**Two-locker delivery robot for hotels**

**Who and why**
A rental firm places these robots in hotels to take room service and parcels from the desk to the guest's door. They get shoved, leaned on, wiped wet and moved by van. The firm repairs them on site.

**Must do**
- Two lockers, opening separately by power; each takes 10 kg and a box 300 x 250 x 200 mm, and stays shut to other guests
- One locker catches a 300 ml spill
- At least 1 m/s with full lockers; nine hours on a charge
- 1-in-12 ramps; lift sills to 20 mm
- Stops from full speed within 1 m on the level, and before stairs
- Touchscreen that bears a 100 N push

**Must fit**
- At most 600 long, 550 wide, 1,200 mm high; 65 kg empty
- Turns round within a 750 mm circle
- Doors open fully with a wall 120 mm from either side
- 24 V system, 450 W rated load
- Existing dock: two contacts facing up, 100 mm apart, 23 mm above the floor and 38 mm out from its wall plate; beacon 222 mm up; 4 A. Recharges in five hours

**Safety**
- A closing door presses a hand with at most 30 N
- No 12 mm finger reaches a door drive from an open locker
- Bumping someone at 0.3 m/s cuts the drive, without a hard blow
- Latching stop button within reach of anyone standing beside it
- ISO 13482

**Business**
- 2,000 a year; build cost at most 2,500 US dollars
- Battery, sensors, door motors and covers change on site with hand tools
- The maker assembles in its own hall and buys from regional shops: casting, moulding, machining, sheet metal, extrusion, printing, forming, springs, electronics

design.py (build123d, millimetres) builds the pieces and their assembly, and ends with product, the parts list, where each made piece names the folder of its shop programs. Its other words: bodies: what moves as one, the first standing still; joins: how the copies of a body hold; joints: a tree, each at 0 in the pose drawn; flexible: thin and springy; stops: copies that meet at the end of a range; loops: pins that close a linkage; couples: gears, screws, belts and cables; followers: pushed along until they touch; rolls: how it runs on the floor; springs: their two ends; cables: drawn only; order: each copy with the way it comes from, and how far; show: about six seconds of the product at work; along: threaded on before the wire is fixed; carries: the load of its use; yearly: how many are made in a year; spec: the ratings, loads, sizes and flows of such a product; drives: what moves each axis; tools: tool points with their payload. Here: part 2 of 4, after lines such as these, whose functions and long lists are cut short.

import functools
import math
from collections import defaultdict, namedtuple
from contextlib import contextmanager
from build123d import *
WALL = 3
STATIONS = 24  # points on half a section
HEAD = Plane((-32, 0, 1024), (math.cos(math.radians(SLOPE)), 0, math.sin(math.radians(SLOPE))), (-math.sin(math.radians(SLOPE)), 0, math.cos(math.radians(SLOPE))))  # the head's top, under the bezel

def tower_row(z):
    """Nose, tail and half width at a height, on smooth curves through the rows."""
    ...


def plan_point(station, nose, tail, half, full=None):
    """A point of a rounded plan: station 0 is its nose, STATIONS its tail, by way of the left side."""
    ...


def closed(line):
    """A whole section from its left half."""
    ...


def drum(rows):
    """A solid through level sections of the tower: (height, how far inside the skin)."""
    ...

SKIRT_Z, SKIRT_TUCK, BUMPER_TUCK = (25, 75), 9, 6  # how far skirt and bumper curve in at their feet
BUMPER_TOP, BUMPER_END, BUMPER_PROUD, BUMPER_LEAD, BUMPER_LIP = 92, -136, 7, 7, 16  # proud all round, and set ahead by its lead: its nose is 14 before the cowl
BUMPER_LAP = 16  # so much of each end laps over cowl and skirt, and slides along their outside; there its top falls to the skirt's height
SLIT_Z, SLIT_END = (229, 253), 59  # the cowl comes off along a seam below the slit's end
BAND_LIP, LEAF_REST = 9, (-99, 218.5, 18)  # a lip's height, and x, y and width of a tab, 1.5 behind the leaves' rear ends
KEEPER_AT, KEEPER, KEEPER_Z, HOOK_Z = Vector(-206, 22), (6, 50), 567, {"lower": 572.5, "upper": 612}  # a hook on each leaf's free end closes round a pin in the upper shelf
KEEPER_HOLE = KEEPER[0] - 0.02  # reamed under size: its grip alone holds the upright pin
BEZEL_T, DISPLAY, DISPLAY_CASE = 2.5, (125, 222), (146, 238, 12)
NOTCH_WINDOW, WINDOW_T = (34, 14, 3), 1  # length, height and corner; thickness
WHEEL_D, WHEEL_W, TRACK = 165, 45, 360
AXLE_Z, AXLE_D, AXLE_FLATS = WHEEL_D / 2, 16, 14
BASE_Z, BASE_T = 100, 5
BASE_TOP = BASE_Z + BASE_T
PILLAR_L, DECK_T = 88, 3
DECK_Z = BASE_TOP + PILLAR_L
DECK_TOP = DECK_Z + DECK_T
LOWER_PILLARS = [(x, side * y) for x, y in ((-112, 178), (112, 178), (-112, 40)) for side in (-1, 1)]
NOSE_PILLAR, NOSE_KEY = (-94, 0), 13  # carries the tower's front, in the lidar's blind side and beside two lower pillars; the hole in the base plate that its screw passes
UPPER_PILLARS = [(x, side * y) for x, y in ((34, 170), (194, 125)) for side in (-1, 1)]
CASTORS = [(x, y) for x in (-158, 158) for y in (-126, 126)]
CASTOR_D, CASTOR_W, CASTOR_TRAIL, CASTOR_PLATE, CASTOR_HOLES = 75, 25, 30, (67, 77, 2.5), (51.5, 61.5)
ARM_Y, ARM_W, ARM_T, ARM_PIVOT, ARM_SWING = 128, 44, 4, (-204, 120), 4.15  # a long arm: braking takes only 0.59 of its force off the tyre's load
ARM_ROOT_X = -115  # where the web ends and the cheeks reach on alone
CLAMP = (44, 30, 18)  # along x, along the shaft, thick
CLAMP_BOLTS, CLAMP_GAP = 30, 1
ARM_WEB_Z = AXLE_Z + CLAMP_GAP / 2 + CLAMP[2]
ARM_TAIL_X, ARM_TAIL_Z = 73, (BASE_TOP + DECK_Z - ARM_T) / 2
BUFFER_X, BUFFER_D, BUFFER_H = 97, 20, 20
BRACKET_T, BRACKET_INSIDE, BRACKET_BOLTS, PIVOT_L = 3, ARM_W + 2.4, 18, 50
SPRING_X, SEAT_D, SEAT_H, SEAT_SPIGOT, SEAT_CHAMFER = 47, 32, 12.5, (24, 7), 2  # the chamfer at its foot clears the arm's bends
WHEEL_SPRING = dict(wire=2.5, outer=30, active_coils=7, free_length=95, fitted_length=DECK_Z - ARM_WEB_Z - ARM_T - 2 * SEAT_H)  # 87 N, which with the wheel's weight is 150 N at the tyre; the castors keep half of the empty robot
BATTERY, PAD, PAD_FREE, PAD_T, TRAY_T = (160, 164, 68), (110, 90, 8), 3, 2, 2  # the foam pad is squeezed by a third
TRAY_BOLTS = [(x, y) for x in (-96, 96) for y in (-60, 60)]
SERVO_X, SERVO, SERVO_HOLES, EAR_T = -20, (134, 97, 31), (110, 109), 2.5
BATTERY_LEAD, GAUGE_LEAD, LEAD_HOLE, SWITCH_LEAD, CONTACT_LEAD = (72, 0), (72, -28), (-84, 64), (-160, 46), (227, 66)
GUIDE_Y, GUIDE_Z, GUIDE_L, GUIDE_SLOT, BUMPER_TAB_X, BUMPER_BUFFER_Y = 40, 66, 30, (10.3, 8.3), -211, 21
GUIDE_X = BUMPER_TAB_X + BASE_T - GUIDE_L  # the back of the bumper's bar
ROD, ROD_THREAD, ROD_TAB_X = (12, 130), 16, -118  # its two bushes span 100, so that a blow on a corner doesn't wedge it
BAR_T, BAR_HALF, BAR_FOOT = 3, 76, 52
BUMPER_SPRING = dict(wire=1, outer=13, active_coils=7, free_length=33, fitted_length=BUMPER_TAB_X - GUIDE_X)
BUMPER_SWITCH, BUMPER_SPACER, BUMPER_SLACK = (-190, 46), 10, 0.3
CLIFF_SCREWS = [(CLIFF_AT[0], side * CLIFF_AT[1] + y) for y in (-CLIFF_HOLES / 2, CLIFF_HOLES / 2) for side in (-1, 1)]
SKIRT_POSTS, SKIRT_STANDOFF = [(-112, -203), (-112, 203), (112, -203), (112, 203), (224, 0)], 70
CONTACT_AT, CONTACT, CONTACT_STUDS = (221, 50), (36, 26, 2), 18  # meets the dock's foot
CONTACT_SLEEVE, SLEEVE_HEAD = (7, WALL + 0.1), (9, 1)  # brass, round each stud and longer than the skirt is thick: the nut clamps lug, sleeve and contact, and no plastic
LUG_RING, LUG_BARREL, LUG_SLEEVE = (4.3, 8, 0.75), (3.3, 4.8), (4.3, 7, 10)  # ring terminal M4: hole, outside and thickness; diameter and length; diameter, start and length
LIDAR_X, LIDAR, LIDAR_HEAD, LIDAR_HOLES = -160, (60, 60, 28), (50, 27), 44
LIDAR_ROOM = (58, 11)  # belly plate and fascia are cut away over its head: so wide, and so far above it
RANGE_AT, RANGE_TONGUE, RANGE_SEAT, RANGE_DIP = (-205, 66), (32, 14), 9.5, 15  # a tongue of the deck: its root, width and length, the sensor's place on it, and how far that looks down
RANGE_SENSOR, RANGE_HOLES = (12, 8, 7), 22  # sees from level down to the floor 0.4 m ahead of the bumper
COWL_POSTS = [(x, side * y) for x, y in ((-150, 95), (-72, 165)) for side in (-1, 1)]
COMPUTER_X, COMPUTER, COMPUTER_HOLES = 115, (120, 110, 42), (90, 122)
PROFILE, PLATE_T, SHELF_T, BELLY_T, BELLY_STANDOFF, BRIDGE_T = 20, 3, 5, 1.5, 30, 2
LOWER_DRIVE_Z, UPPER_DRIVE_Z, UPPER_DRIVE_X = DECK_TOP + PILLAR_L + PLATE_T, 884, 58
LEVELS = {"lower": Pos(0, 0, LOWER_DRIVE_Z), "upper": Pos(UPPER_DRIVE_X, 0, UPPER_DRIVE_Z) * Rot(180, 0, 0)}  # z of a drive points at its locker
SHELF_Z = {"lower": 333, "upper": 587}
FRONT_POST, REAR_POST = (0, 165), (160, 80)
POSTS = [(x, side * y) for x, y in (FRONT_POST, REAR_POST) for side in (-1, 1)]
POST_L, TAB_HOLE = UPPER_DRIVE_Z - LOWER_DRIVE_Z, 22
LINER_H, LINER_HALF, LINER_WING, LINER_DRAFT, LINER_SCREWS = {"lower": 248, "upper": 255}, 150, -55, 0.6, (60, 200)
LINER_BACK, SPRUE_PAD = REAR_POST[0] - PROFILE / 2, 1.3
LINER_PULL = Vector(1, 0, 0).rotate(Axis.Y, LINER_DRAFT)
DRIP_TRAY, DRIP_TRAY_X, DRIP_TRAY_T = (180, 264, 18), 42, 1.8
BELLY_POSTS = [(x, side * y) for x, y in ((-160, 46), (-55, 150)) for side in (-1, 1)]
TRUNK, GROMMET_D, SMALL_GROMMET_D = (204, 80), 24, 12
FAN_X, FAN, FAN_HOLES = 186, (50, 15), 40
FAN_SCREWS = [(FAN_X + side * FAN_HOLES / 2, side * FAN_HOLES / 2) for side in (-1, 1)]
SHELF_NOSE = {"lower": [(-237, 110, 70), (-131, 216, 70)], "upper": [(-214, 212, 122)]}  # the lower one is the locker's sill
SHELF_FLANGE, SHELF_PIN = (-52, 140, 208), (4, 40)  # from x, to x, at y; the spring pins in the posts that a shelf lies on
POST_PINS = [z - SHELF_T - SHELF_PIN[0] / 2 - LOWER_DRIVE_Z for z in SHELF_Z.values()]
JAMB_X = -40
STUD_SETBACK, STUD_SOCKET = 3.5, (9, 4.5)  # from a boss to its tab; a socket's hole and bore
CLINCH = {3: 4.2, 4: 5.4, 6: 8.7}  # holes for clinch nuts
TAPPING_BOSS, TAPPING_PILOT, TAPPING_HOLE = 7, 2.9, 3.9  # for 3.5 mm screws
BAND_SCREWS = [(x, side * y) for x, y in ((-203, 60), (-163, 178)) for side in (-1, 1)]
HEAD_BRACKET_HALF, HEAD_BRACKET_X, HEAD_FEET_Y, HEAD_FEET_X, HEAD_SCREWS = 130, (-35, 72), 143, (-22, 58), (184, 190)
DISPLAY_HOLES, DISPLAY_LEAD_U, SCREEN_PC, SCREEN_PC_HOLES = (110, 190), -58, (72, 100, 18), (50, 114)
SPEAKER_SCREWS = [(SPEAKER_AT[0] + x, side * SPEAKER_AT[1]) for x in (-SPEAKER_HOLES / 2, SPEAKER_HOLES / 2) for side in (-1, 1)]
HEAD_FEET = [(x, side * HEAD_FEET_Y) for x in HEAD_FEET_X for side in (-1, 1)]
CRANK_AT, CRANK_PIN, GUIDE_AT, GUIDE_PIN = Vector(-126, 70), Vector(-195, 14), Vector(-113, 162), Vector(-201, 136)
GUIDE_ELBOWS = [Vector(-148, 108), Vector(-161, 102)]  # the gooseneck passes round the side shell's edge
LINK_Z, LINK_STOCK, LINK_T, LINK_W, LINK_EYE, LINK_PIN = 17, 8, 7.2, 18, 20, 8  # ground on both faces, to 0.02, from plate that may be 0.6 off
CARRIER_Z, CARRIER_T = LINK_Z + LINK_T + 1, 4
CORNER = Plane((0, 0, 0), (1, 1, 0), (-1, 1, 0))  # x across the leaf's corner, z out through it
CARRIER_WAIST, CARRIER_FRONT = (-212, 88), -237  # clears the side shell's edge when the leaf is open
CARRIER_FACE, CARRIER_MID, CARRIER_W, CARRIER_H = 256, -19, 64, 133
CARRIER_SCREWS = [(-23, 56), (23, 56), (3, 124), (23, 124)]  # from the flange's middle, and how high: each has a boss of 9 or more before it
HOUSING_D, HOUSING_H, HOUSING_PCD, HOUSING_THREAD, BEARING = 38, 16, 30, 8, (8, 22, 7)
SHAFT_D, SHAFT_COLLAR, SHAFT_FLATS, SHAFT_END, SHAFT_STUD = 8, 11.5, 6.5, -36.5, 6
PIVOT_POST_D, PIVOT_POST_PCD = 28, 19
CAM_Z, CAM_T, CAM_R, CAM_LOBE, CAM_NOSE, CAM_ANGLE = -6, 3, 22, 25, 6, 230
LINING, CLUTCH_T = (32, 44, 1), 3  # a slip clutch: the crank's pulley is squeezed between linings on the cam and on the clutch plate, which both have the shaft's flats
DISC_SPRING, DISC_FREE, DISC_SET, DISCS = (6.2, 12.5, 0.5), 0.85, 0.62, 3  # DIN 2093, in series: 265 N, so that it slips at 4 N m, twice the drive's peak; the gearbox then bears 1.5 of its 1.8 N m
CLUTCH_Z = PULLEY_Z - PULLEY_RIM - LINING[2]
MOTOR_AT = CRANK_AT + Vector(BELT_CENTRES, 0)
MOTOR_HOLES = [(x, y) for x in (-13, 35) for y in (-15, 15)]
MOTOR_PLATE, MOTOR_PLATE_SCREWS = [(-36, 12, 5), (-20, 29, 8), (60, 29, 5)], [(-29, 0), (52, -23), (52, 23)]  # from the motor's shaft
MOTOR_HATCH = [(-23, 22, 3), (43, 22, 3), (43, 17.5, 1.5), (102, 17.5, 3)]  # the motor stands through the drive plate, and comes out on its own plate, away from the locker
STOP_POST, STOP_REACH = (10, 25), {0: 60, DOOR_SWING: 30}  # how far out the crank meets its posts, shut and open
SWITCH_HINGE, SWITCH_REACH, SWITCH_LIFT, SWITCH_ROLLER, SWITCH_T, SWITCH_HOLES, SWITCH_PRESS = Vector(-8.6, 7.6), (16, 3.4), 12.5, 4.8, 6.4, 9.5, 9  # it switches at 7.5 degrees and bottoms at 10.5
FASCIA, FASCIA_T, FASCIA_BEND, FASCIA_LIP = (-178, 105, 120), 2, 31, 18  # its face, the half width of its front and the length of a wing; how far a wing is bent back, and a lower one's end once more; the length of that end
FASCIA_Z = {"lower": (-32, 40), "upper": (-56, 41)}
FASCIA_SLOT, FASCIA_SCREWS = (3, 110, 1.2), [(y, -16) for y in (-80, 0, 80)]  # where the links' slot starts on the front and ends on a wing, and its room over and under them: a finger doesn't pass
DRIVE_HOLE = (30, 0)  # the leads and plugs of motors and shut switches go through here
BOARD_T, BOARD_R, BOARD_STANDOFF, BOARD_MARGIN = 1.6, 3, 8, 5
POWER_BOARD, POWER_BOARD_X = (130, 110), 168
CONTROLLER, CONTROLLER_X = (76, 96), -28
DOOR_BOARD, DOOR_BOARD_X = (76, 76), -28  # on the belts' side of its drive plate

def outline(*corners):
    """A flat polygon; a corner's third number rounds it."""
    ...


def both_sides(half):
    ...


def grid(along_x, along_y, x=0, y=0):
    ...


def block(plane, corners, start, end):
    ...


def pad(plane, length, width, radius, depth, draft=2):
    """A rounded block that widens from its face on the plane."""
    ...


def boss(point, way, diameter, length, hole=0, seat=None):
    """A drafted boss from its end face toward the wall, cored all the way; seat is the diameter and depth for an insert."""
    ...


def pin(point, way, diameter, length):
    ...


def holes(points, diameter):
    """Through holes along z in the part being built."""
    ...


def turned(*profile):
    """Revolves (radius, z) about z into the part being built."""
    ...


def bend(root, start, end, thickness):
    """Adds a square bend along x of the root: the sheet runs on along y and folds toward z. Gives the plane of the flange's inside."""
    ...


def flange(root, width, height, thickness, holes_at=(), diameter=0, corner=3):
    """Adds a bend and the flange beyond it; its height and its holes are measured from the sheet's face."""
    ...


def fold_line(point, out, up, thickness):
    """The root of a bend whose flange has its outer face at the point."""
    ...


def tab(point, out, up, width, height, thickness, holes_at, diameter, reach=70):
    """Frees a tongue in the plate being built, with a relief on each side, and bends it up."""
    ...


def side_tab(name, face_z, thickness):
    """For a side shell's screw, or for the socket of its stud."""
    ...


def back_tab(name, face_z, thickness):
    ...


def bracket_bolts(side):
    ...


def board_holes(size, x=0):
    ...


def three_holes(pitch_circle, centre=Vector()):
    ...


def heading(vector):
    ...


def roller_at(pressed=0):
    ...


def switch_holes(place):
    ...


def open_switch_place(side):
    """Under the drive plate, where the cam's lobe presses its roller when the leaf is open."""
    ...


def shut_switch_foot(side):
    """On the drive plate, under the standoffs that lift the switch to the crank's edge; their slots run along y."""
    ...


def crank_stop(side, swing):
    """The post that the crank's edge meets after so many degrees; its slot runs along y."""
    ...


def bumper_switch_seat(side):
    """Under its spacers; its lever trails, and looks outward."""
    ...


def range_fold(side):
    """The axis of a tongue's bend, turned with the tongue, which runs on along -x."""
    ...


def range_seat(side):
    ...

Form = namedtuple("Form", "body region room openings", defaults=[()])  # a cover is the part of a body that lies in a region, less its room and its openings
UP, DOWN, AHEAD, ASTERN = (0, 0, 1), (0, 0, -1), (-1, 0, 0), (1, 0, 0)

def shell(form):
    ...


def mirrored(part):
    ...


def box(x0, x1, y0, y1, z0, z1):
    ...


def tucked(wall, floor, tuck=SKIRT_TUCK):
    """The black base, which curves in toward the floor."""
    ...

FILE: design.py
@functools.cache
def bumper_form():
    ahead, face, nose = Pos(-BUMPER_LEAD, 0, 0), GUIDE_X - BAR_T, -275

    def under(top):  # rises toward the ends, for draft
        return block(Plane.XZ, [(nose, 0), (0, 0), (0, top + 1.6), (nose, top - 1.4)], -300, 300)

    bosses = [boss((face, y, GUIDE_Z), AHEAD, 13, 35, 6.6, (7, 8)) for y in (-GUIDE_Y, GUIDE_Y)]  # for M6 inserts
    bosses += [pad(Plane((face, side * (BAR_HALF - 8), GUIDE_Z), (0, 1, 0), AHEAD), 14, 1.8, 0.6, 35, 0.6) for side in (-1, 1)]  # bear on the bar's ends
    behind_lip = Pos(BUMPER_LIP - BUMPER_LEAD, 0, 0) * drum([(BUMPER_TOP - 6, WALL - BUMPER_PROUD + 1), (BUMPER_TOP + 6, WALL - BUMPER_PROUD + 1)])
    ramp = [(BUMPER_END, SKIRT_Z[1], 6), (BUMPER_END - BUMPER_LAP, BUMPER_TOP + 1)]
    region = block(Plane.XZ, [(nose, SKIRT_Z[0]), (BUMPER_END, SKIRT_Z[0] + 1.3), *ramp, (nose, BUMPER_TOP + 1)], -300, 300).cut(behind_lip)
    lipless = box(BUMPER_END - BUMPER_LAP - BUMPER_PROUD - BUMPER_LEAD, 0, -300, 300, SKIRT_Z[1], BUMPER_TOP + 9)  # the lip ends a whole stroke before the cowl's step
    room = ahead * tucked(WALL - BUMPER_PROUD, -2, BUMPER_TUCK) & under(BUMPER_TOP - WALL).fuse(lipless)
    return Form(ahead * tucked(-BUMPER_PROUD, -3, BUMPER_TUCK) & under(BUMPER_TOP), region, room.cut(*bosses))


def make_bumper():
    return shell(bumper_form())


@functools.cache
def liner_form(level):
    floor, slope = SHELF_Z[level], math.tan(math.radians(LINER_DRAFT))

    def tub(wall):
        back, wing, half = LINER_BACK - wall, LINER_WING - wall, LINER_HALF - wall
        with BuildPart() as part:
            add(block(Plane.XY, both_sides([(-300, 260), (wing, 250), (wing, half), (back, half - slope * (back - wing))]), floor - 9, floor + 300))
            add(block(Plane.XZ, [(-310, floor + wall), (200, floor + wall), *[(x, floor + LINER_H[level] - wall - 2 * slope * (x + 200)) for x in (200, -310)]], -300, 300), mode=Mode.INTERSECT)
            fillet([edge for edge in part.edges() if edge.center().X > 0], 12 - wall)
        return part.solid()

    rim = [[plan_point(k, nose - 30, 300, half - 7, 2.55) + Vector(0, 0, z) for k in range(STATIONS + 1)] for z in range(floor - 6, floor + 300, 70) for nose, _, half in [tower_row(z)]]
    screws = [pin((LINER_BACK - 4, side * REAR_POST[1], floor + z), ASTERN, 5.5, 6) for side in (-1, 1) for z in LINER_SCREWS]
    return Form(tub(0).fuse(boss((LINER_BACK + SPRUE_PAD, 0, floor + LINER_H[level] / 2), -LINER_PULL, 7, 3)), Solid.make_loft([closed(line) for line in rim]), tub(WALL), screws)


def make_lower_liner():
    return shell(liner_form("lower"))


def make_upper_liner():
    return shell(liner_form("upper"))


def drip_tray_body(wall):
    length, width, height = DRIP_TRAY
    with BuildPart() as body:
        with BuildSketch(Plane.XY.offset(wall)):
            RectangleRounded(length - 2 * wall, width - 2 * wall, 20 - wall)
        extrude(amount=height - wall, taper=-8)
        fillet(body.faces().sort_by(Axis.Z)[0].edges(), 5 - wall)
    return body.part


def make_drip_tray():
    with BuildPart() as tray:
        add(drip_tray_body(0))
        add(drip_tray_body(DRIP_TRAY_T), mode=Mode.SUBTRACT)
    return tray.part


def make_sensor_window():
    with BuildPart() as window:
        with BuildSketch():
            RectangleRounded(*NOTCH_WINDOW)
        extrude(amount=WINDOW_T)
    return window.part


# ---------------------------------------------------------------- base, in steel sheet
def plate(corners, z, thickness):
    """Starts the part being built as a plate that is alike on both sides."""
    extrude(Plane.XY.offset(z) * outline(*both_sides(corners)), thickness, dir=UP)


def window(corners):
    add(block(Plane.XY, corners, -10, 1200), mode=Mode.SUBTRACT)


def make_base_plate():
    drop = BASE_Z - GUIDE_Z
    with BuildPart() as base:
        plate([(-220, 157, 8), (-148, 218, 60), (240, 218, 100)], BASE_Z, BASE_T)
        for side in (-1, 1):  # wells for wheel, arm and motor lead
            window([(x, side * y, 4) for x, y in ((-88, 208), (88, 208), (88, 153), (83, 143), (83, 103), (14, 103), (14, 80), (-14, 80), (-14, 103), (ARM_ROOT_X - 5, 103), (ARM_ROOT_X - 5, 153), (-88, 153))])
        for x, width in ((BUMPER_TAB_X, 2 * GUIDE_Y + 26), (ROD_TAB_X, 30)):
            tab((x, 0, BASE_Z), AHEAD, DOWN, width, drop + 15, BASE_T, [(0, drop)], ROD[0] + 2, reach=60)  # reamed in line for the rod's bushes
        with BuildSketch(Plane.YZ.offset(BUMPER_TAB_X)) as front, Locations((0, GUIDE_Z)):
            with GridLocations(2 * GUIDE_Y, 0, 2, 1):
                SlotOverall(*GUIDE_SLOT)  # the guide screws only keep the bumper level
            with GridLocations(2 * BUMPER_BUFFER_Y, 0, 2, 1):
                Circle(3)  # tapped
        extrude(front.sketch, BASE_T, mode=Mode.SUBTRACT)
        holes(LOWER_PILLARS + bracket_bolts(-1) + bracket_bolts(1), 6.6)
        holes([BATTERY_LEAD, GAUGE_LEAD], 20)  # the battery's two plugs pass
        holes([NOSE_PILLAR], NOSE_KEY)  # drilled after bending
        holes(both_sides([CONTACT_LEAD, SWITCH_LEAD]), SMALL_GROMMET_D)  # leads of contacts, bumper switches and cliff sensors
        holes([p for castor in CASTORS for p in grid(*CASTOR_HOLES, *castor)] + both_sides([(BUFFER_X, ARM_Y)]), 6)  # tapped from here on
        holes(TRAY_BOLTS, 5)
        holes(grid(*SERVO_HOLES, SERVO_X) + SKIRT_POSTS, 4)
        holes(board_holes(POWER_BOARD, POWER_BOARD_X) + CLIFF_SCREWS, 3)
        holes([(p.X, p.Y) for side in (-1, 1) for p in switch_holes(bumper_switch_seat(side))], 2)
    return base.part


def make_bumper_bar():
    """Carries the bumper on its rod. A ramp on each wing lifts a switch's roller onto a land, so that no blow can crush the switch."""
    top, roller = BASE_Z - BUMPER_SPACER - (SWITCH_T - BAR_T) / 2, Vector(BUMPER_SWITCH) + roller_at()
    land = BUMPER_SWITCH[1] + roller_at(SWITCH_PRESS).Y + SWITCH_ROLLER / 2
    ramp = roller.X - SWITCH_ROLLER / math.sqrt(2) - BUMPER_SLACK
    with BuildPart() as bar:
        with BuildSketch(Plane.YZ.offset(GUIDE_X - BAR_T)) as web:
            add(outline((-BAR_HALF, BAR_FOOT, 4), (BAR_HALF, BAR_FOOT, 4), (BAR_HALF, top - 2 * BAR_T), (-BAR_HALF, top - 2 * BAR_T)))
            with Locations((0, GUIDE_Z)), GridLocations(GUIDE_Y, 0, 3, 1):
                Circle(3.2, mode=Mode.SUBTRACT)
        extrude(web.sketch, BAR_T)
        for side in (-1, 1):
            bend(fold_line((GUIDE_X, 0, top), UP, ASTERN, BAR_T), *sorted((side * land, side * BAR_HALF)), BAR_T)
            wing = [(GUIDE_X + BAR_T, land), (ramp, land, 1), (ramp + 6, land + 6, 1), (ramp + 6, BAR_HALF, 3), (GUIDE_X + BAR_T, BAR_HALF)]
            add(block(Plane.XY, [(x, side * y, *radius) for x, y, *radius in wing], top - BAR_T, top))
    return bar.part


def make_lidar_deck():
    front, (root, middle), (width, length) = -194, RANGE_AT, RANGE_TONGUE
    inner, outer = middle - width / 2, middle + width / 2
    with BuildPart() as deck:
        plate([(front, inner, 2), (root, inner), (root, outer), (front, outer, 2), (front, 150, 60), (-130, 203, 40), (185, 203, 15), (240, 130, 40)], DECK_Z, DECK_T)
        for side in (-1, 1):  # the range sensors' tongues stop short of a square bend
            end = Plane.YZ.offset(root) * outline(*[(side * y, z) for y, z in ((inner, DECK_Z), (outer, DECK_Z), (outer, DECK_TOP), (inner, DECK_TOP))])
            revolve(end, Axis(range_fold(side).position, (0, 1, 0)), 90 - RANGE_DIP)
            add(block(Plane(range_fold(side)), both_sides([(-length, width / 2, 3), (0, width / 2)]), -2 * DECK_T, -DECK_T))
            add([range_seat(side) * pin((x, 0, 0), DOWN, 3, DECK_T) for x in (-RANGE_HOLES / 2, RANGE_HOLES / 2)], mode=Mode.SUBTRACT)  # tapped
        side_tab("deck", DECK_Z, DECK_T)
        back_tab("deck", DECK_Z, DECK_T)
        holes([*LOWER_PILLARS, *UPPER_PILLARS, NOSE_PILLAR, *both_sides([(SPRING_X, ARM_Y)])], 6.6)
        holes(grid(LIDAR_HOLES, LIDAR_HOLES, LIDAR_X), 3.4)
        holes(both_sides([LEAD_HOLE, TRUNK]), GROMMET_D)  # cables
        holes(both_sides([(BUFFER_X, ARM_Y)]), CLINCH[6])
        holes(COWL_POSTS + grid(*COMPUTER_HOLES, COMPUTER_X), CLINCH[4])
        holes(board_holes(CONTROLLER, CONTROLLER_X), 3)  # tapped
    return deck.part


def make_swing_arm():
    x, z = ARM_PIVOT
    web, root_x, flat = ARM_WEB_Z + ARM_T, ARM_ROOT_X, ARM_W - 4 * ARM_T
    with BuildPart() as arm:
        plate([(root_x, flat / 2), (ARM_TAIL_X - 3 * ARM_T, flat / 2), (ARM_TAIL_X - 3 * ARM_T, 12, 1.5), (ARM_TAIL_X - 2 * ARM_T, 12)], ARM_WEB_Z, ARM_T)
        for side in (-1, 1):  # cheeks, which reach forward over the base plate to the pivot
            root = fold_line((0, side * ARM_W / 2, web), (0, side, 0), UP, ARM_T)
            inside = bend(root, *sorted((side * root_x, side * (ARM_TAIL_X - 3 * ARM_T))), ARM_T)
            corners = [(root_x, web + ARM_T), (ARM_TAIL_X - 3 * ARM_T, web + ARM_T), (ARM_TAIL_X - 3 * ARM_T, web + 20, 4), (root_x, z + 22, 100), (x - 10, z + 10, 8), (x - 10, z - 10, 8), (root_x, z - 5, 5)]
            add(block(Plane.XZ, corners, -inside.origin.Y, -side * ARM_W / 2))
        flange(fold_line((ARM_TAIL_X, 0, web), ASTERN, UP, ARM_T), 24, ARM_TAIL_Z - ARM_T - web, ARM_T, corner=0)
        flange(fold_line((ARM_TAIL_X, 0, ARM_TAIL_Z + ARM_T), UP, ASTERN, ARM_T), 24, BUFFER_X + BUFFER_D / 2 + 4 - ARM_TAIL_X, ARM_T)  # the tail runs between the buffers
        add(pin((x, -ARM_W, z), (0, 1, 0), 10, 2 * ARM_W), mode=Mode.SUBTRACT)  # reamed for the bushes
        holes([(-CLAMP_BOLTS / 2, 0), (CLAMP_BOLTS / 2, 0)], CLINCH[6])
        holes([(SPRING_X, 0)], 6.6)
    return arm.part


def make_pivot_bracket():
    height = ARM_PIVOT[1] - BASE_TOP - BRACKET_T
    with BuildPart() as bracket:
        plate([(-13, BRACKET_INSIDE / 2 - BRACKET_T), (13, BRACKET_INSIDE / 2 - BRACKET_T)], 0, BRACKET_T)
        for side, diameter in ((1, 8), (-1, 6.1)):  # the screw's shoulder passes one cheek and seats on the other
            flange(fold_line((0, side * (BRACKET_INSIDE / 2 + BRACKET_T), BRACKET_T), (0, side, 0), UP, BRACKET_T), 26, height + 12, BRACKET_T, [(0, height)], diameter, 8)
        holes([(0, -BRACKET_BOLTS / 2), (0, BRACKET_BOLTS / 2)], 6.6)
    return bracket.part


def make_clamp_half():
    length, width, thick = CLAMP
    with BuildPart() as half:
        groove = (AXLE_FLATS - CLAMP_GAP) / 2
        section = [(-length / 2, 0, 1), (-AXLE_D / 2 - 0.2, 0, 0.6), (-AXLE_D / 2 - 0.2, groove, 1), (AXLE_D / 2 + 0.2, groove, 1), (AXLE_D / 2 + 0.2, 0, 0.6), (length / 2, 0, 1), (length / 2, thick, 2), (-length / 2, thick, 2)]
        extrude(Plane.XZ * outline(*section), width / 2, both=True)
        holes([(-CLAMP_BOLTS / 2, 0), (CLAMP_BOLTS / 2, 0)], 6.6)
    return half.part


SEAT_PROFILE = [(3, 0), (SEAT_D / 2 - SEAT_CHAMFER, 0), (SEAT_D / 2, SEAT_CHAMFER), (SEAT_D / 2, SEAT_H), (SEAT_SPIGOT[0] / 2, SEAT_H), (SEAT_SPIGOT[0] / 2, SEAT_H + SEAT_SPIGOT[1] - 3), (SEAT_SPIGOT[0] / 2 - 2, SEAT_H + SEAT_SPIGOT[1]), (3, SEAT_H + SEAT_SPIGOT[1])]


def make_spring_seat():
    with BuildPart() as seat:
        turned(*SEAT_PROFILE)  # tapped M6
    return seat.part


def coil(sizes):
    with BuildPart() as spring:
        with BuildSketch():
            Circle(sizes["outer"] / 2)
            Circle(sizes["outer"] / 2 - sizes["wire"], mode=Mode.SUBTRACT)
        extrude(amount=sizes["fitted_length"])
    return spring.part


def make_wheel_spring():
    return coil(WHEEL_SPRING)


def make_bumper_spring():
    return coil(BUMPER_SPRING)


def make_battery_tray():
    floor = BASE_Z - PAD_T - BATTERY[2]
    x, y = BATTERY[0] / 2 + 2 * TRAY_T, BATTERY[1] / 2 + 2 * TRAY_T
    with BuildPart() as tray:
        plate([(2 * TRAY_T - x, 72), (5 * TRAY_T - x, 72), (5 * TRAY_T - x, y - 2 * TRAY_T), (x - 5 * TRAY_T, y - 2 * TRAY_T), (x - 5 * TRAY_T, 72), (x - 2 * TRAY_T, 72)], floor - TRAY_T, TRAY_T)
        for side in (-1, 1):
            flange(fold_line((0, side * y, floor), (0, side, 0), UP, TRAY_T), 2 * x - 10 * TRAY_T, 14, TRAY_T)
            flange(fold_line((side * x, 0, floor), (side, 0, 0), UP, TRAY_T), 144, BASE_Z - floor - 2 * TRAY_T, TRAY_T, corner=0)
            flange(fold_line((side * x, 0, BASE_Z), UP, (side, 0, 0), TRAY_T), 144, 20, TRAY_T, [(by, abs(bx) - x) for bx, by in TRAY_BOLTS[:2]], 5.5)
    return tray.part


def make_battery_pad():
    with BuildPart() as foam:
        with BuildSketch():
            RectangleRounded(*PAD)
        extrude(amount=PAD_FREE)
    return foam.part


def make_charging_contact():
    with BuildPart() as contact:
        with BuildSketch():
            RectangleRounded(*CONTACT[:2], 6)
        extrude(amount=CONTACT[2])
        holes([(-CONTACT_STUDS / 2, 0), (CONTACT_STUDS / 2, 0)], 4)  # clinch studs
    return contact.part


# ---------------------------------------------------------------- tower frame
SLOT_LIP, SLOT_FLOOR, PROFILE_THREAD = 8.2, 4, 16


def profile(length, pins=()):
    """20 x 20 slot 6 aluminium profile, tapped M6 at both ends."""
    slot = [(3.1, 11), (3.1, SLOT_LIP), (5.5, SLOT_LIP), (5.5, 6.6), (2.9, SLOT_FLOOR)]
    with BuildPart() as bar:
        with BuildSketch():
            RectangleRounded(PROFILE, PROFILE, 1.5)
            Circle(2.5, mode=Mode.SUBTRACT)
            with PolarLocations(0, 4):
                Polygon(*slot[::-1], *[(-x, y) for x, y in slot], align=None, mode=Mode.SUBTRACT)
        extrude(amount=length)
        add([pin((0, 0, 0), UP, 6, PROFILE_THREAD), pin((0, 0, length), DOWN, 6, PROFILE_THREAD), *[pin((-PROFILE, 0, z), ASTERN, SHELF_PIN[0], 2 * PROFILE) for z in pins]], mode=Mode.SUBTRACT)
    return bar.part


def make_pillar():
    return profile(PILLAR_L)


def make_post():
    return profile(POST_L, POST_PINS)


def drive_holes(level):
    """What both drive plates carry: housings, motors, pivot posts, stops, switches, the door board and the fascia."""
    def through(points, diameter):
        holes([tuple((LEVELS[level] * Pos(*tuple(point)[:2], 0)).position)[:2] for point in points], diameter)

    for side in (-1, 1):
        crank, motor = Vector(CRANK_AT.X, side * CRANK_AT.Y), Vector(MOTOR_AT.X, side * MOTOR_AT.Y)
        through([crank], 18.5)
        through(three_holes(HOUSING_PCD, crank) + three_holes(PIVOT_POST_PCD, Vector(GUIDE_AT.X, side * GUIDE_AT.Y)), 3.1)  # close fits, which locate housing and post
        through(switch_holes(open_switch_place(side)), 2)  # tapped
        through([motor + Vector(point) for point in MOTOR_PLATE_SCREWS], 4)  # tapped
        with BuildSketch(Plane(LEVELS[level])) as slots:  # the stop posts slide to set the leaf flush, and the shut switch to follow its post
            with Locations(*[crank_stop(side, swing) for swing in STOP_REACH]):
                SlotCenterToCenter(2, 4.2, rotation=90)
            with Locations(shut_switch_foot(side)), GridLocations(SWITCH_HOLES, 0, 2, 1):
                SlotCenterToCenter(3, 2.4, rotation=90)
            add(outline(*[(motor.X + x, motor.Y + y, radius) for x, y, radius in both_sides(MOTOR_HATCH)]))
        extrude(slots.sketch, PLATE_T, both=True, mode=Mode.SUBTRACT)
    through(board_holes(DOOR_BOARD, DOOR_BOARD_X), CLINCH[3])
    through([DRIVE_HOLE], GROMMET_D)
    edge = (LEVELS[level] * Pos(FASCIA[0] + FASCIA_T, 0, -PLATE_T)).position
    tab(edge, AHEAD, -Plane(LEVELS[level]).z_dir, 2 * FASCIA[1] - 24, 22, PLATE_T, [(y, -z - PLATE_T) for y, z in FASCIA_SCREWS], 4)  # stiffens the front, and is tapped for the fascia
    holes(POSTS, 6.6)


def drive_front(level, half):
    """The front corners of a drive plate, close behind the fascia."""
    x, y = LEVELS[level].position.X + FASCIA[0] + FASCIA_T + 0.5, FASCIA[1]
    return [(x, y - 1, 4), (x + (half - y + 1) * math.tan(math.radians(FASCIA_BEND)), half, 6)]


def make_lower_drive_plate():
    with BuildPart() as deck:
        plate([*drive_front("lower", 202), (170, 202, 20), (212, 150, 20), (212, 104, 6), (176, 104, 6), (176, 60, 6), (150, 45, 10)], LOWER_DRIVE_Z - PLATE_T, PLATE_T)
        side_tab("lower plate", LOWER_DRIVE_Z - PLATE_T, PLATE_T)
        drive_holes("lower")
        holes([*UPPER_PILLARS, NOSE_PILLAR], 6.6)
        holes(BELLY_POSTS, CLINCH[4])
    return deck.part


def make_upper_drive_plate():
    top = UPPER_DRIVE_Z + PLATE_T
    with BuildPart() as deck:
        plate([*drive_front("upper", 187), (-20, 187, 20), (60, 162, 20), (188, 162, 70)], UPPER_DRIVE_Z, PLATE_T)
        side_tab("cheek", top, PLATE_T)
        side_tab("neck", top, PLATE_T)
        back_tab("neck", top, PLATE_T)
        drive_holes("upper")
        holes(HEAD_FEET, CLINCH[4])
        holes(SPEAKER_SCREWS, CLINCH[3])
    return deck.part


def post_faces():
    """Where the shelves' tabs lie on the posts: the middle of the face, and the way out of it."""
    return [(Vector(x, side * y) + out * PROFILE / 2, out) for side in (-1, 1) for (x, y), out in ((FRONT_POST, Vector(AHEAD)), (REAR_POST, Vector(ASTERN)))]


def shelf(level):
    z, (start, end, half) = SHELF_Z[level], SHELF_FLANGE
    with BuildPart() as sheet:
        plate([*SHELF_NOSE[level], (end + 2, SHELF_NOSE[level][-1][1]), (end + 2, half - 8), (168, 184, 3), (212, 184, 3), (234, 120, 30)], z - SHELF_T, SHELF_T)
        for side in (-1, 1):  # flanges carry the nose
            tab(((start + end) / 2, side * half, z), (0, side, 0), UP, end - start, TAB_HOLE + 9, SHELF_T, [(side * (JAMB_X - (start + end) / 2), TAB_HOLE)], STUD_SOCKET[0])
        for face, out in post_faces():
            tab(face + Vector(0, 0, z), -out, UP, PROFILE - 2, TAB_HOLE + 8, SHELF_T, [(0, TAB_HOLE)], 5.5, reach=56 if out.X > 0 else 66)
        side_tab(level, z, SHELF_T)
        back_tab(level, z, SHELF_T)
        holes(both_sides([TRUNK]), GROMMET_D)
        holes(UPPER_PILLARS[2:], 13)  # for the key; the front posts' windows serve the other two
        holes([(FAN_X, 0)], FAN[0] - 8)
        holes(FAN_SCREWS, CLINCH[4])
        if level == "upper":
            holes(BAND_SCREWS, TAPPING_HOLE)
            holes(both_sides([(KEEPER_AT.X, KEEPER_AT.Y)]), KEEPER_HOLE)
            x, y, width = LEAF_REST
            for side in (-1, 1):  # a push on a lower leaf ends on these
                tab((x, side * y, z - SHELF_T), (0, side, 0), DOWN, width, 22, SHELF_T, [], 0)
    return sheet.part


def make_lower_shelf():
    return shelf("lower")


def make_upper_shelf():
    return shelf("upper")


def fascia(level):
    """Shuts a door drive in: only the links come out, through a slot."""
    (x, half, length), (start, end, room), (low, high), t = FASCIA, FASCIA_SLOT, FASCIA_Z[level], FASCIA_T
    slot, root = (LINK_Z - room, LINK_Z + LINK_T + room), half - 2 * t * math.tan(math.radians(FASCIA_BEND / 2))
    axis = Axis((x + 2 * t, root, 0), UP)
    wing = Plane((x, root, 0), (0, 1, 0), ASTERN).location
    with BuildPart() as guard:
        add(box(x, x + t, 0, root, low, high))
        revolve(Plane.XZ.offset(-root) * outline((x, low), (x + t, low), (x + t, high), (x, high)), Axis(axis.position, DOWN), FASCIA_BEND)
        wing = Plane(Pos(axis.position) * Rot(0, 0, -FASCIA_BEND) * Pos(-axis.position) * wing)
        foot, corner = FASCIA_Z["lower"][0] + 4, (4,) if level == "upper" else ()
        add(block(wing, [(0, low), (length / 3, low), (length, foot, *corner), (length, high, *corner), (0, high)], 0, t))
        if level == "lower":  # its ends turn in to the side shells' edges, so that no finger passes them
            edge = Plane(wing.from_local_coords((length, 0, 0)), wing.z_dir, -wing.x_dir)
            turn = wing.from_local_coords((length, 0, 2 * t))
            revolve(edge * outline((0, foot), (t, foot), (t, high), (0, high)), Axis(turn, DOWN), FASCIA_BEND)
            lip = Plane(Pos(turn) * Rot(0, 0, -FASCIA_BEND) * Pos(-turn) * Plane(edge.origin, wing.x_dir, wing.z_dir).location)
            add(block(lip, [(0, foot), (FASCIA_LIP, foot, 4), (FASCIA_LIP, high, 4), (0, high)], 0, t))
        add([box(x - 1, x + 3 * t, start, half + 5, *slot), block(wing, [(0, slot[0]), (end, slot[0], 3), (end, slot[1], 3), (0, slot[1])], -1, t + 1)], mode=Mode.SUBTRACT)
        mirror(about=Plane.XZ)
        add([pin((x, y, z), ASTERN, 4.5, t) for y, z in FASCIA_SCREWS], mode=Mode.SUBTRACT)
        if level == "lower":
            y, arch = LIDAR_ROOM[0] / 2, DECK_TOP + LIDAR[2] + LIDAR_HEAD[1] + LIDAR_ROOM[1] - LOWER_DRIVE_Z
            add(block(Plane.YZ, [(-y, low - 1), (y, low - 1), (y, arch, 4), (-y, arch, 4)], x - 1, x + t + 1), mode=Mode.SUBTRACT)
    return guard.part


def make_lower_fascia():
    return fascia("lower")


def make_upper_fascia():
    return fascia("upper")

def make_belly_plate():
    """Open over the lidar and behind the slit's wall, so that it draws off forward."""
    half = LIDAR_ROOM[0] / 2
    bay = [(18, 120, 6), (-40, 120, 20), (-106, half, 10), (LIDAR_X - half, half, half - 1)]
    with BuildPart() as belly:
        plate([(-243, 222, 150), (SLIT_END - 2, 222, 3), (SLIT_END - 2, 186, 3), (18, 186, 6), *bay], 0, BELLY_T)
        holes(BELLY_POSTS, 4.5)
        holes(both_sides([(CRANK_AT.X, CRANK_AT.Y)]), 16)  # for the clutches' nuts
    return belly.part


def make_head_bracket():
    deck, base, t = HEAD.offset(-DISPLAY_CASE[2] - BRIDGE_T), UPPER_DRIVE_Z + PLATE_T, BRIDGE_T
    half, reach = HEAD_BRACKET_HALF - 2 * t, HEAD_SCREWS[0] / 2 + 10
    with BuildPart() as bracket:
        with BuildSketch(deck) as top:
            add(outline(*both_sides([(-reach, half, 8), (reach, half, 8)])))
            for points, diameter in ((grid(*HEAD_SCREWS), CLINCH[4]), (grid(*SCREEN_PC_HOLES), 4), (grid(*DISPLAY_HOLES), 3.4), ([(DISPLAY_LEAD_U, 0)], 24)):  # clinch nuts, clinch studs, screws, lead
                with Locations(*points):
                    Circle(diameter / 2, mode=Mode.SUBTRACT)
        extrude(top.sketch, t, dir=deck.z_dir)
        for side in (-1, 1):
            root = fold_line(deck.from_local_coords((0, side * HEAD_BRACKET_HALF, 0)), (0, side, 0), -deck.z_dir, t)
            inside = bend(root, -reach + 14, reach - 14, t)
            front, rear = [deck.from_local_coords((u, 0, -t)) for u in (14 - reach, reach - 14)]
            cheek = [(front.X, front.Z), (HEAD_BRACKET_X[0], base + 50, 20), *[(x, base + 2 * t) for x in HEAD_BRACKET_X], (rear.X + 20, rear.Z - 40, 20), (rear.X, rear.Z)]
            add(block(Plane.XZ, cheek, -inside.origin.Y, -side * HEAD_BRACKET_HALF))
            middle = sum(HEAD_BRACKET_X) / 2
            foot = fold_line((middle, side * HEAD_BRACKET_HALF, base), DOWN, (0, side, 0), t)
            flange(foot, HEAD_BRACKET_X[1] - HEAD_BRACKET_X[0], 21, t, [((x - middle) * foot.x_dir.X, HEAD_FEET_Y - HEAD_BRACKET_HALF) for x in HEAD_FEET_X], 4.5)
    return bracket.part


# ---------------------------------------------------------------- door linkage
def strap(points, width):
    """A bar with round ends and round elbows through the points."""
    with BuildSketch() as bar:
        for a, b in zip(points, points[1:]):
            with Locations((a + b) / 2):
                SlotCenterToCenter((b - a).length, width, rotation=heading(b - a))
    return bar.sketch


def double_d(diameter, across):
    with BuildSketch() as hole:
        Circle(diameter / 2)
        Rectangle(across, 2 * diameter, mode=Mode.INTERSECT)
    return hole.sketch


def make_crank(thickness=LINK_T):
    tip = Vector((CRANK_PIN - CRANK_AT).length, 0)
    with BuildPart() as crank:
        with BuildSketch():
            add(strap([Vector(), tip], LINK_W))
            with Locations((0, 0), tip):
                Circle(LINK_EYE / 2)
            with Locations(tip):
                Circle(LINK_PIN / 2 + 1, mode=Mode.SUBTRACT)  # reamed for the bush
            add(double_d(SHAFT_D + 0.1, SHAFT_FLATS + 0.1), mode=Mode.SUBTRACT)
        extrude(amount=thickness / 2, both=True)
    return crank.part


def make_guide_link(thickness=LINK_T):
    points = [point - GUIDE_AT for point in (GUIDE_AT, *GUIDE_ELBOWS, GUIDE_PIN)]
    with BuildPart() as link:
        with BuildSketch():
            add(strap(points, LINK_W))
            with Locations(points[0], points[-1]):
                Circle(LINK_EYE / 2)
                Circle(LINK_PIN / 2 + 1, mode=Mode.SUBTRACT)  # reamed for the bushes
        extrude(amount=thickness / 2, both=True)
    return link.part


def make_cam():
    with BuildPart() as cam:
        with BuildSketch():
            Circle(CAM_R)
            with PolarLocations(CAM_LOBE - CAM_NOSE, 1, CAM_ANGLE - heading(CRANK_PIN - CRANK_AT)):
                Circle(CAM_NOSE)
            add(double_d(SHAFT_D + 0.1, SHAFT_FLATS + 0.1), mode=Mode.SUBTRACT)
        extrude(amount=CAM_T / 2, both=True)
    return cam.part


def make_clutch_plate():
    with BuildPart() as disc:
        with BuildSketch():
            Circle(LINING[1] / 2)
            add(double_d(SHAFT_D + 0.1, SHAFT_FLATS + 0.1), mode=Mode.SUBTRACT)
        extrude(amount=CLUTCH_T)
    return disc.part


def make_motor_plate():
    with BuildPart() as carrier:
        plate(MOTOR_PLATE, 0, PLATE_T)
        holes([(0, 0)], 14)
        holes(MOTOR_HOLES, 4.3)
        with BuildSketch() as slots, Locations(*MOTOR_PLATE_SCREWS):  # it slides to tighten the belt
            SlotCenterToCenter(2, 4.2)
        extrude(slots.sketch, PLATE_T, mode=Mode.SUBTRACT)
    return carrier.part


def make_carrier():
    top = CARRIER_Z + CARRIER_T
    middle = CORNER.x_dir * CARRIER_MID + CORNER.z_dir * CARRIER_FACE
    with BuildPart() as carrier:
        root = fold_line(middle + Vector(0, 0, top), CORNER.z_dir, UP, CARRIER_T)
        inner, outer = [tuple(root.origin + CORNER.x_dir * x)[:2] for x in (-CARRIER_W / 2, CARRIER_W / 2)]
        corners = [(CRANK_PIN.X - 22, CRANK_PIN.Y - 10, 8), (CRANK_PIN.X + 12, CRANK_PIN.Y - 10, 8), (*CARRIER_WAIST, 12), (outer[0] + 7, outer[1] - 7, 5), outer, inner, (inner[0] + 3, inner[1] - 3, 1.5),
                   (CARRIER_FRONT, inner[1] - 6 + CARRIER_FRONT - inner[0], 15), (CARRIER_FRONT, CARRIER_WAIST[1] - 25, 30)]
        extrude(Plane.XY.offset(CARRIER_Z) * outline(*corners), CARRIER_T, dir=UP)
        flange(root, CARRIER_W, CARRIER_H - top, CARRIER_T, [(x, z - top) for x, z in CARRIER_SCREWS], TAPPING_HOLE, 6)
        holes([tuple(CRANK_PIN)[:2], tuple(GUIDE_PIN)[:2]], 6.1)
    return carrier.part


def make_mirrored_carrier():
    return mirrored(make_carrier())


HOUSING_PROFILE = [(BEARING[1] / 2 + 0.5, 0), (HOUSING_D / 2 - 0.5, 0), (HOUSING_D / 2, 0.5), (HOUSING_D / 2, HOUSING_H - 0.5), (HOUSING_D / 2 - 0.5, HOUSING_H), (9.25, HOUSING_H), (9.25, 2 * BEARING[2]), (BEARING[1] / 2, 2 * BEARING[2]), (BEARING[1] / 2, 0.5)]


def make_bearing_housing():
    with BuildPart() as housing:
        turned(*HOUSING_PROFILE)  # the seat takes two 608 bearings; the drive plate shuts them in
        with PolarLocations(HOUSING_PCD / 2, 3):
            Hole(1.5, HOUSING_THREAD)  # tapped M3
            Hole(1.25, HOUSING_THREAD + 1.5)
    return housing.part


SHAFT_TOP, SHAFT_THREAD, SHAFT_STEP = LINK_Z + LINK_T - 0.3, 9, CLUTCH_Z - CLUTCH_T + 0.5


def make_crank_shaft():
    r, collar, stud = SHAFT_D / 2, SHAFT_COLLAR / 2, SHAFT_STUD / 2
    with BuildPart() as shaft:
        turned((0, SHAFT_END), (stud - 0.7, SHAFT_END), (stud, SHAFT_END + 0.7), (stud, SHAFT_STEP), (r - 0.3, SHAFT_STEP), (r, SHAFT_STEP + 0.3),  # M6 for the clutch's nut
               (r, 2 * BEARING[2]), (collar, 2 * BEARING[2]), (collar, LINK_Z), (r, LINK_Z), (r, SHAFT_TOP - 0.3), (r - 0.3, SHAFT_TOP),
               (2, SHAFT_TOP), (2, SHAFT_TOP - SHAFT_THREAD), (1.65, SHAFT_TOP - SHAFT_THREAD), (1.65, SHAFT_TOP - SHAFT_THREAD - 2), (0, SHAFT_TOP - SHAFT_THREAD - 3))  # tapped M4
        for low, high in ((SHAFT_STEP, CAM_Z + 0.5), (LINK_Z, SHAFT_TOP)):  # flats for cam and clutch plate, and for the crank
            add([box(x, x + 2, -r, r, low, high) for x in (SHAFT_FLATS / 2, -SHAFT_FLATS / 2 - 2)], mode=Mode.SUBTRACT)
    return shaft.part


PIVOT_POST_PROFILE = [(3, 0), (PIVOT_POST_D / 2 - 0.5, 0), (PIVOT_POST_D / 2, 0.5), (PIVOT_POST_D / 2, LINK_Z - 1.5), (PIVOT_POST_D / 2 - 0.5, LINK_Z - 1), (3, LINK_Z - 1)]


def make_pivot_post():
    with BuildPart() as post:
        turned(*PIVOT_POST_PROFILE)  # tapped M6
        with PolarLocations(PIVOT_POST_PCD / 2, 3):
            Hole(1.5, HOUSING_THREAD)  # tapped M3
            Hole(1.25, HOUSING_THREAD + 1.5)
    return post.part


# ---------------------------------------------------------------- boards
def bare_board(size):
    with BuildPart() as board:
        with BuildSketch():
            RectangleRounded(*size, BOARD_R)
        extrude(amount=BOARD_T)
        holes(board_holes(size), 3.2)
    return board.part


def make_power_board():
    return bare_board(POWER_BOARD)


def make_controller():
    return bare_board(CONTROLLER)


def make_door_board():
    return bare_board(DOOR_BOARD)


# ---------------------------------------------------------------- standard parts
def socket(across, top, depth):
    with BuildSketch(Plane.XY.offset(top)) as key:
        RegularPolygon(across / 2, 6, major_radius=False)
    extrude(key.sketch, -depth, mode=Mode.SUBTRACT)


def shank(d, length):
    return [(0, -length), (0.38 * d, -length), (d / 2, 0.12 * d - length), (d / 2, 0)]


def make_button_screw(d, length):  # ISO 7380
    with BuildPart() as screw:
        r, high = {4: 3.8, 5: 4.75, 6: 5.25}[d], 0.55 * d
        turned(*shank(d, length), (r, 0), (r, 0.15 * high), (0.76 * r, 0.68 * high, d), (0.46 * r, high), (0, high))
        socket({4: 2.5, 5: 3, 6: 4}[d], high, 0.6 * high)
    return screw.part


def make_cap_screw(length):  # ISO 4762 M6
    with BuildPart() as screw:
        turned(*shank(6, length), (5, 0), (5, 5.4), (4.5, 6), (0, 6))
        socket(5, 6, 3.3)
    return screw.part


def pan_head(stem, r, high):
    with BuildPart() as screw:
        turned(*stem, (r, 0), (r, 0.45 * high), (0.62 * r, high), (0, high))
        with BuildSketch(Plane.XY.offset(high)) as cross:
            Rectangle(1.1 * r, 0.25 * r)
            Rectangle(0.25 * r, 1.1 * r)
        extrude(cross.sketch, -0.55 * high, mode=Mode.SUBTRACT)
    return screw.part


def make_pan_screw(d, length):  # ISO 7045
    return pan_head(shank(d, length), {2: 2, 3: 2.8}[d], 0.8 * d)


def make_tapping_screw(d, length):
    return pan_head([(0, -length), (0.1 * d, -length), (d / 2, 0.8 * d - length), (d / 2, 0)], 0.95 * d, 0.83 * d)


def make_set_screw():  # ISO 4026 M3 x 5
    with BuildPart() as screw:
        turned(*shank(3, 5), (0, 0))
        socket(1.5, 0, 2)
    return screw.part


def make_shoulder_screw(length):  # ISO 7379, 8 with M6; the shoulder seats on z = 0
    d, thread, reach, head, high = 8, 6, 11, 13, 5.5
    with BuildPart() as screw:
        turned(*shank(thread, reach)[:3], (thread / 2, -2.4), (0.38 * thread, -2), (0.38 * thread, 0), (d / 2 - 0.02, 0), (d / 2 - 0.02, length), (head / 2, length), (head / 2, length + high - 0.5), (head / 2 - 0.5, length + high), (0, length + high))
        socket(d / 2, length + high, high / 2)
    return screw.part


def make_ring(bore, outside, low, high):
    with BuildPart() as ring:
        turned((bore / 2, low), (outside / 2, low), (outside / 2, high), (bore / 2, high))
    return ring.part


def make_nut(d, across, high, collar=0):
    with BuildPart() as nut:
        with BuildSketch():
            RegularPolygon(across / 2, 6, major_radius=False)
        extrude(amount=high - collar)
        if collar:
            Cylinder(across / 2 - 0.2, high, align=(Align.CENTER, Align.CENTER, Align.MIN))
        Hole(d / 2)
    return nut.part


def make_weld_nut():  # DIN 928 M6
    with BuildPart() as nut:
        Box(10, 10, 5, align=(Align.CENTER, Align.CENTER, Align.MIN))
        Hole(3)
    return nut.part


def make_clinch_nut(d, body, high):
    with BuildPart() as nut:
        turned((d / 2, -0.9), (CLINCH[d] / 2, -0.9), (CLINCH[d] / 2, 0), (body / 2, 0), (body / 2, high), (d / 2, high))
    return nut.part


def make_stud(length):  # self-clinching, M4
    with BuildPart() as stud:
        turned((0, 0), (2, 0), (2, length - 0.5), (1.55, length), (0, length))
    return stud.part


def make_contact_sleeve():
    (diameter, length), (head, high) = CONTACT_SLEEVE, SLEEVE_HEAD
    with BuildPart() as sleeve:
        turned((2.25, 0), (diameter / 2 - 0.3, 0), (diameter / 2, 0.3), (diameter / 2, length), (head / 2, length), (head / 2, length + high), (2.25, length + high))
    return sleeve.part


def make_lug():  # its wire leaves along x
    (hole, outside, thick), (barrel, length), start = LUG_RING, LUG_BARREL, LUG_SLEEVE[1] - 0.8
    with BuildPart() as lug:
        with BuildSketch():
            Circle(outside / 2)
            Rectangle(start + 0.6, 0.85 * barrel, align=(Align.MIN, Align.CENTER))
            Circle(hole / 2, mode=Mode.SUBTRACT)
        extrude(amount=thick)
        with BuildSketch(Plane.YZ.offset(start)), Locations((0, barrel / 2)):
            Circle(barrel / 2)
            Circle(barrel / 2 - thick, mode=Mode.SUBTRACT)
        extrude(amount=length)
    return lug.part


def make_lug_sleeve():
    diameter, start, length = LUG_SLEEVE
    with BuildPart() as sleeve:
        with BuildSketch(Plane.YZ.offset(start)), Locations((0, LUG_BARREL[0] / 2)):
            Circle(diameter / 2)
            Circle(LUG_BARREL[0] / 2 + 0.03, mode=Mode.SUBTRACT)
        extrude(amount=length)
    return sleeve.part


def make_disc_spring():  # as set; its rim stands on z = 0
    bore, outside, thick = DISC_SPRING
    with BuildPart() as disc:
        turned((outside / 2, 0), (outside / 2, thick), (bore / 2, DISC_SET), (bore / 2, DISC_SET - thick))
    return disc.part


def make_ball_stud(panel):  # seats on z = 0
    with BuildPart() as stud:
        with BuildSketch():
            RegularPolygon(4, 6, major_radius=False)
        extrude(amount=2)
        turned(*shank(4, 6), (2.2, 0), (2.2, panel + 7), (0, panel + 7))
        with Locations((0, 0, panel + 7.1)):
            Sphere(2.95)
    return stud.part


def make_dowel(d, length, bore=0):  # ISO 2338, or with a bore ISO 8752
    with BuildPart() as dowel:
        turned((bore / 2, 0), (0.4 * d, 0), (d / 2, 0.1 * d), (d / 2, length - 0.1 * d), (0.4 * d, length), (bore / 2, length))
    return dowel.part


def make_hexagon_screw():  # ISO 4017 M4 x 8
    with BuildPart() as screw:
        with BuildSketch():
            RegularPolygon(3.5, 6, major_radius=False)
        extrude(amount=2.8)
        turned(*shank(4, 8), (0, 0))
    return screw.part


def make_standoff(d, length):
    with BuildPart() as standoff:
        with BuildSketch():
            RegularPolygon({3: 5.5, 4: 7}[d] / 2, 6, major_radius=False)
        extrude(amount=length)
        turned(*shank(d, 2 * d), (0, 0))
        add(pin((0, 0, length), DOWN, d, 2 * d), mode=Mode.SUBTRACT)
    return standoff.part


def make_bush(bore, length):  # the flange seats on z = 0
    rim = {8: 15, 12: 20}[bore] / 2
    with BuildPart() as bush:
        turned((bore / 2 + 0.02, 1), (bore / 2 + 0.02, 1 - length), (bore / 2 + 0.7, 1 - length), (bore / 2 + 1, 1.5 - length), (bore / 2 + 1, 0), (rim, 0), (rim, 1))
    return bush.part


def make_hammer_nut():  # slot 6, M5; bears under the profile's lips on z = 0, where its sprung ball keeps it
    with BuildPart() as nut:
        extrude(Plane.YZ.offset(-4) * outline(*[(y, z) for z, y in both_sides([(1.3, 2.9), (0, 2.9), (0, 4.9), (-2, 4.9), (-3.1, 3.8)])]), 12, dir=ASTERN)
        with Locations((5.4, 0, SLOT_FLOOR - SLOT_LIP + 1.5)):
            Sphere(1.5)
        Hole(2.5)
    return nut.part


def make_bumper_rod():  # tapped at z = 0
    r, length = ROD[0] / 2 - 0.01, ROD[1]
    with BuildPart() as rod:
        turned((3, 0), (r - 0.3, 0), (r, 0.3), (r, length - 1), (r - 1, length), (0, length), (0, ROD_THREAD), (3, ROD_THREAD))
    return rod.part


def make_buffer_stud(d, outside, length):
    with BuildPart() as stud:
        turned(*shank(d, length), (outside / 2, 0), (outside / 2, 2), (0, 2))
    return stud.part


def make_buffer(outside, high):
    with BuildPart() as rubber:
        turned((0, 2), (outside / 2, 2), (outside / 2, high, 1), (0, high))
    return rubber.part


def make_grommet(hole, bore, panel):  # the panel lies under z = 0
    with BuildPart() as grommet:
        turned((bore / 2, 1.5, 0.6), (hole / 2 + 1.5, 1.5, 0.6), (hole / 2 + 1.5, 0), (hole / 2, 0), (hole / 2, -panel), (hole / 2 + 0.8, -panel), (hole / 2 + 0.8, -panel - 0.5), (hole / 2 - 0.4, -panel - 1.8), (bore / 2, -panel - 1.8, 0.6))
    return grommet.part


# ---------------------------------------------------------------- hub servo: z along its shaft, toward the middle of the robot
HUB_RIM, HUB_MAGNETS, HUB_STATOR, HUB_WALL, HUB_BEARING, HUB_SHAFT_END = (128, 118), (109, 30), (70, 108, 20, 27), 4, (17, 35, 10), 70
HUB_INSIDE = WHEEL_W / 2 - HUB_WALL


def make_hub_shaft():
    seat, collar = HUB_BEARING[0] / 2, HUB_INSIDE - HUB_BEARING[2]
    with BuildPart() as shaft:
        turned((0, 0.5 - HUB_INSIDE), (seat, 0.5 - HUB_INSIDE), (seat, -collar), (11, -collar), (11, -3), (HUB_STATOR[0] / 2, -3), (HUB_STATOR[0] / 2, 3), (11, 3), (11, collar), (seat, collar), (seat, 26), (AXLE_D / 2, 26),
               (AXLE_D / 2, HUB_SHAFT_END - 1), (AXLE_D / 2 - 1, HUB_SHAFT_END), (4, HUB_SHAFT_END), (4, 0), (0, 0))  # the lead leaves through its bore
        add([box(-10, 10, y, y + 3, 32, HUB_SHAFT_END) for y in (AXLE_FLATS / 2, -AXLE_FLATS / 2 - 3)], mode=Mode.SUBTRACT)
    return shaft.part


def make_hub_stator():
    bore, outside, stack, teeth = HUB_STATOR
    with BuildPart() as stator:
        with BuildSketch():
            Circle(outside / 2)
            Circle(bore / 2, mode=Mode.SUBTRACT)
            with PolarLocations(0, teeth):
                Polygon(*both_sides([(40, 2.6), (52, 3.9), (52, 0.9), (55, 0.9)]), align=None, mode=Mode.SUBTRACT)
        extrude(amount=stack / 2, both=True)
    return stator.part


def make_hub_winding():
    with BuildPart() as winding:
        for side in (-1, 1):
            turned((40, side * HUB_STATOR[2] / 2), (52, side * HUB_STATOR[2] / 2), (52, side * 15, 3), (40, side * 15, 3))
        with BuildSketch() as coils:
            with PolarLocations(0, HUB_STATOR[3]):
                Polygon(*both_sides([(40.3, 2.3), (51.5, 3.5)]), align=None)
        extrude(coils.sketch, HUB_STATOR[2] / 2, both=True)
    return winding.part


def hub_side(side, rim):
    """Half the section of a side wall with its bearing seat, from the axis out to the rim."""
    seat, floor = HUB_BEARING[1] / 2, HUB_INSIDE - HUB_BEARING[2]
    return [(r, side * z) for r, z in ((14, HUB_INSIDE + 1), (14, HUB_INSIDE), (seat, HUB_INSIDE), (seat, floor), (seat + 4, floor), (seat + 7, HUB_INSIDE), (rim, HUB_INSIDE))]


def make_hub_rotor():
    outside, inside = HUB_RIM[0] / 2, HUB_RIM[1] / 2
    with BuildPart() as rotor:
        turned((0, -HUB_INSIDE - 1), *hub_side(-1, inside), (inside, HUB_INSIDE), (outside, HUB_INSIDE), (outside, -WHEEL_W / 2), (0, -WHEEL_W / 2))
    return rotor.part


def make_hub_cover():
    with BuildPart() as cover:
        turned((8.6, HUB_INSIDE + 1), *hub_side(1, HUB_RIM[0] / 2), (HUB_RIM[0] / 2, WHEEL_W / 2), (8.6, WHEEL_W / 2))
        with Locations((0, 0, WHEEL_W / 2)), PolarLocations(sum(HUB_RIM) / 4 - 1, 6):
            Cylinder(2.75, 3.6)  # heads of its screws
    return cover.part


def make_hub_magnets():
    with BuildPart() as magnets:
        with BuildSketch():
            Circle(HUB_RIM[1] / 2)
            Circle(HUB_MAGNETS[0] / 2, mode=Mode.SUBTRACT)
            with PolarLocations(HUB_MAGNETS[0] / 2, HUB_MAGNETS[1]):
                Rectangle(5, 1, mode=Mode.SUBTRACT)
        extrude(amount=HUB_STATOR[2] / 2 + 1, both=True)
    return magnets.part


def make_tyre():
    with BuildPart() as tyre:
        grooves = [(r, middle + z) for middle in (-9, 9) for r, z in ((WHEEL_D / 2, -1.5), (WHEEL_D / 2 - 2, -1), (WHEEL_D / 2 - 2, 1), (WHEEL_D / 2, 1.5))]
        turned((HUB_RIM[0] / 2, -WHEEL_W / 2), (WHEEL_D / 2, -WHEEL_W / 2, 8), *grooves, (WHEEL_D / 2, WHEEL_W / 2, 8), (HUB_RIM[0] / 2, WHEEL_W / 2))
    return tyre.part


# ---------------------------------------------------------------- castor: hangs under z = 0 and trails toward +x
CASTOR_AXLE, CASTOR_HUB, CASTOR_CROWN = Vector(CASTOR_TRAIL, 0, CASTOR_D / 2 - BASE_Z), 32, -11.5


def make_castor_plate():
    length, width, thick = CASTOR_PLATE
    with BuildPart() as top:
        with BuildSketch():
            RectangleRounded(length, width, 6)
        extrude(amount=-thick)
        holes(grid(*CASTOR_HOLES), 6.6)
        turned((0, -thick), (18, -thick), (23, -6.9), (5, -6.9), (5, CASTOR_CROWN - 2.6), (7.5, CASTOR_CROWN - 2.6), (5, CASTOR_CROWN - 5), (0, CASTOR_CROWN - 5))  # upper race and king pin
    return top.part


def make_castor_fork():
    half = CASTOR_HUB / 2
    with BuildPart() as fork:
        add(block(Plane.XZ, [(-25, CASTOR_CROWN), (25, CASTOR_CROWN), (CASTOR_TRAIL + 13, CASTOR_AXLE.Z - 11, 9), (CASTOR_TRAIL - 8, CASTOR_AXLE.Z - 11, 9), (-25, CASTOR_CROWN - 9)], -half - 2.5, half + 2.5))
        add(box(-60, 60, -half, half, -BASE_Z, CASTOR_CROWN - 2.5), mode=Mode.SUBTRACT)
        turned((0, CASTOR_CROWN), (25, CASTOR_CROWN), (23, -7), (0, -7))  # lower race
        Hole(5.1)
        for diameter, start, length in ((8, -half - 7, 2 * half + 14), (13, half + 2.5, 4), (13, -half - 6.5, 4)):  # axle bolt, head and nut
            add(pin(CASTOR_AXLE + Vector(0, start, 0), (0, 1, 0), diameter, length))
    return fork.part


def make_castor_wheel():
    with BuildPart() as wheel:
        turned(*both_sides([(4.05, CASTOR_HUB / 2 - 0.2), (9, CASTOR_HUB / 2 - 0.2), (9, 5), (26, 5), (28, CASTOR_W / 2), (CASTOR_D / 2, CASTOR_W / 2, 4)]))
    return wheel.part


# ---------------------------------------------------------------- door drive units
MOTOR_SHAFT, MOTOR_FLAT, MOTOR_HUB, MOTOR_END, MOTOR_BOX, MOTOR_CAN = 29, 3, 17, 18, (58, 40, 33), (31.5, 52)
MOTOR_TAGS = Vector(MOTOR_BOX[0] - MOTOR_END + MOTOR_CAN[1] + 6, 0, MOTOR_BOX[2] / 2)
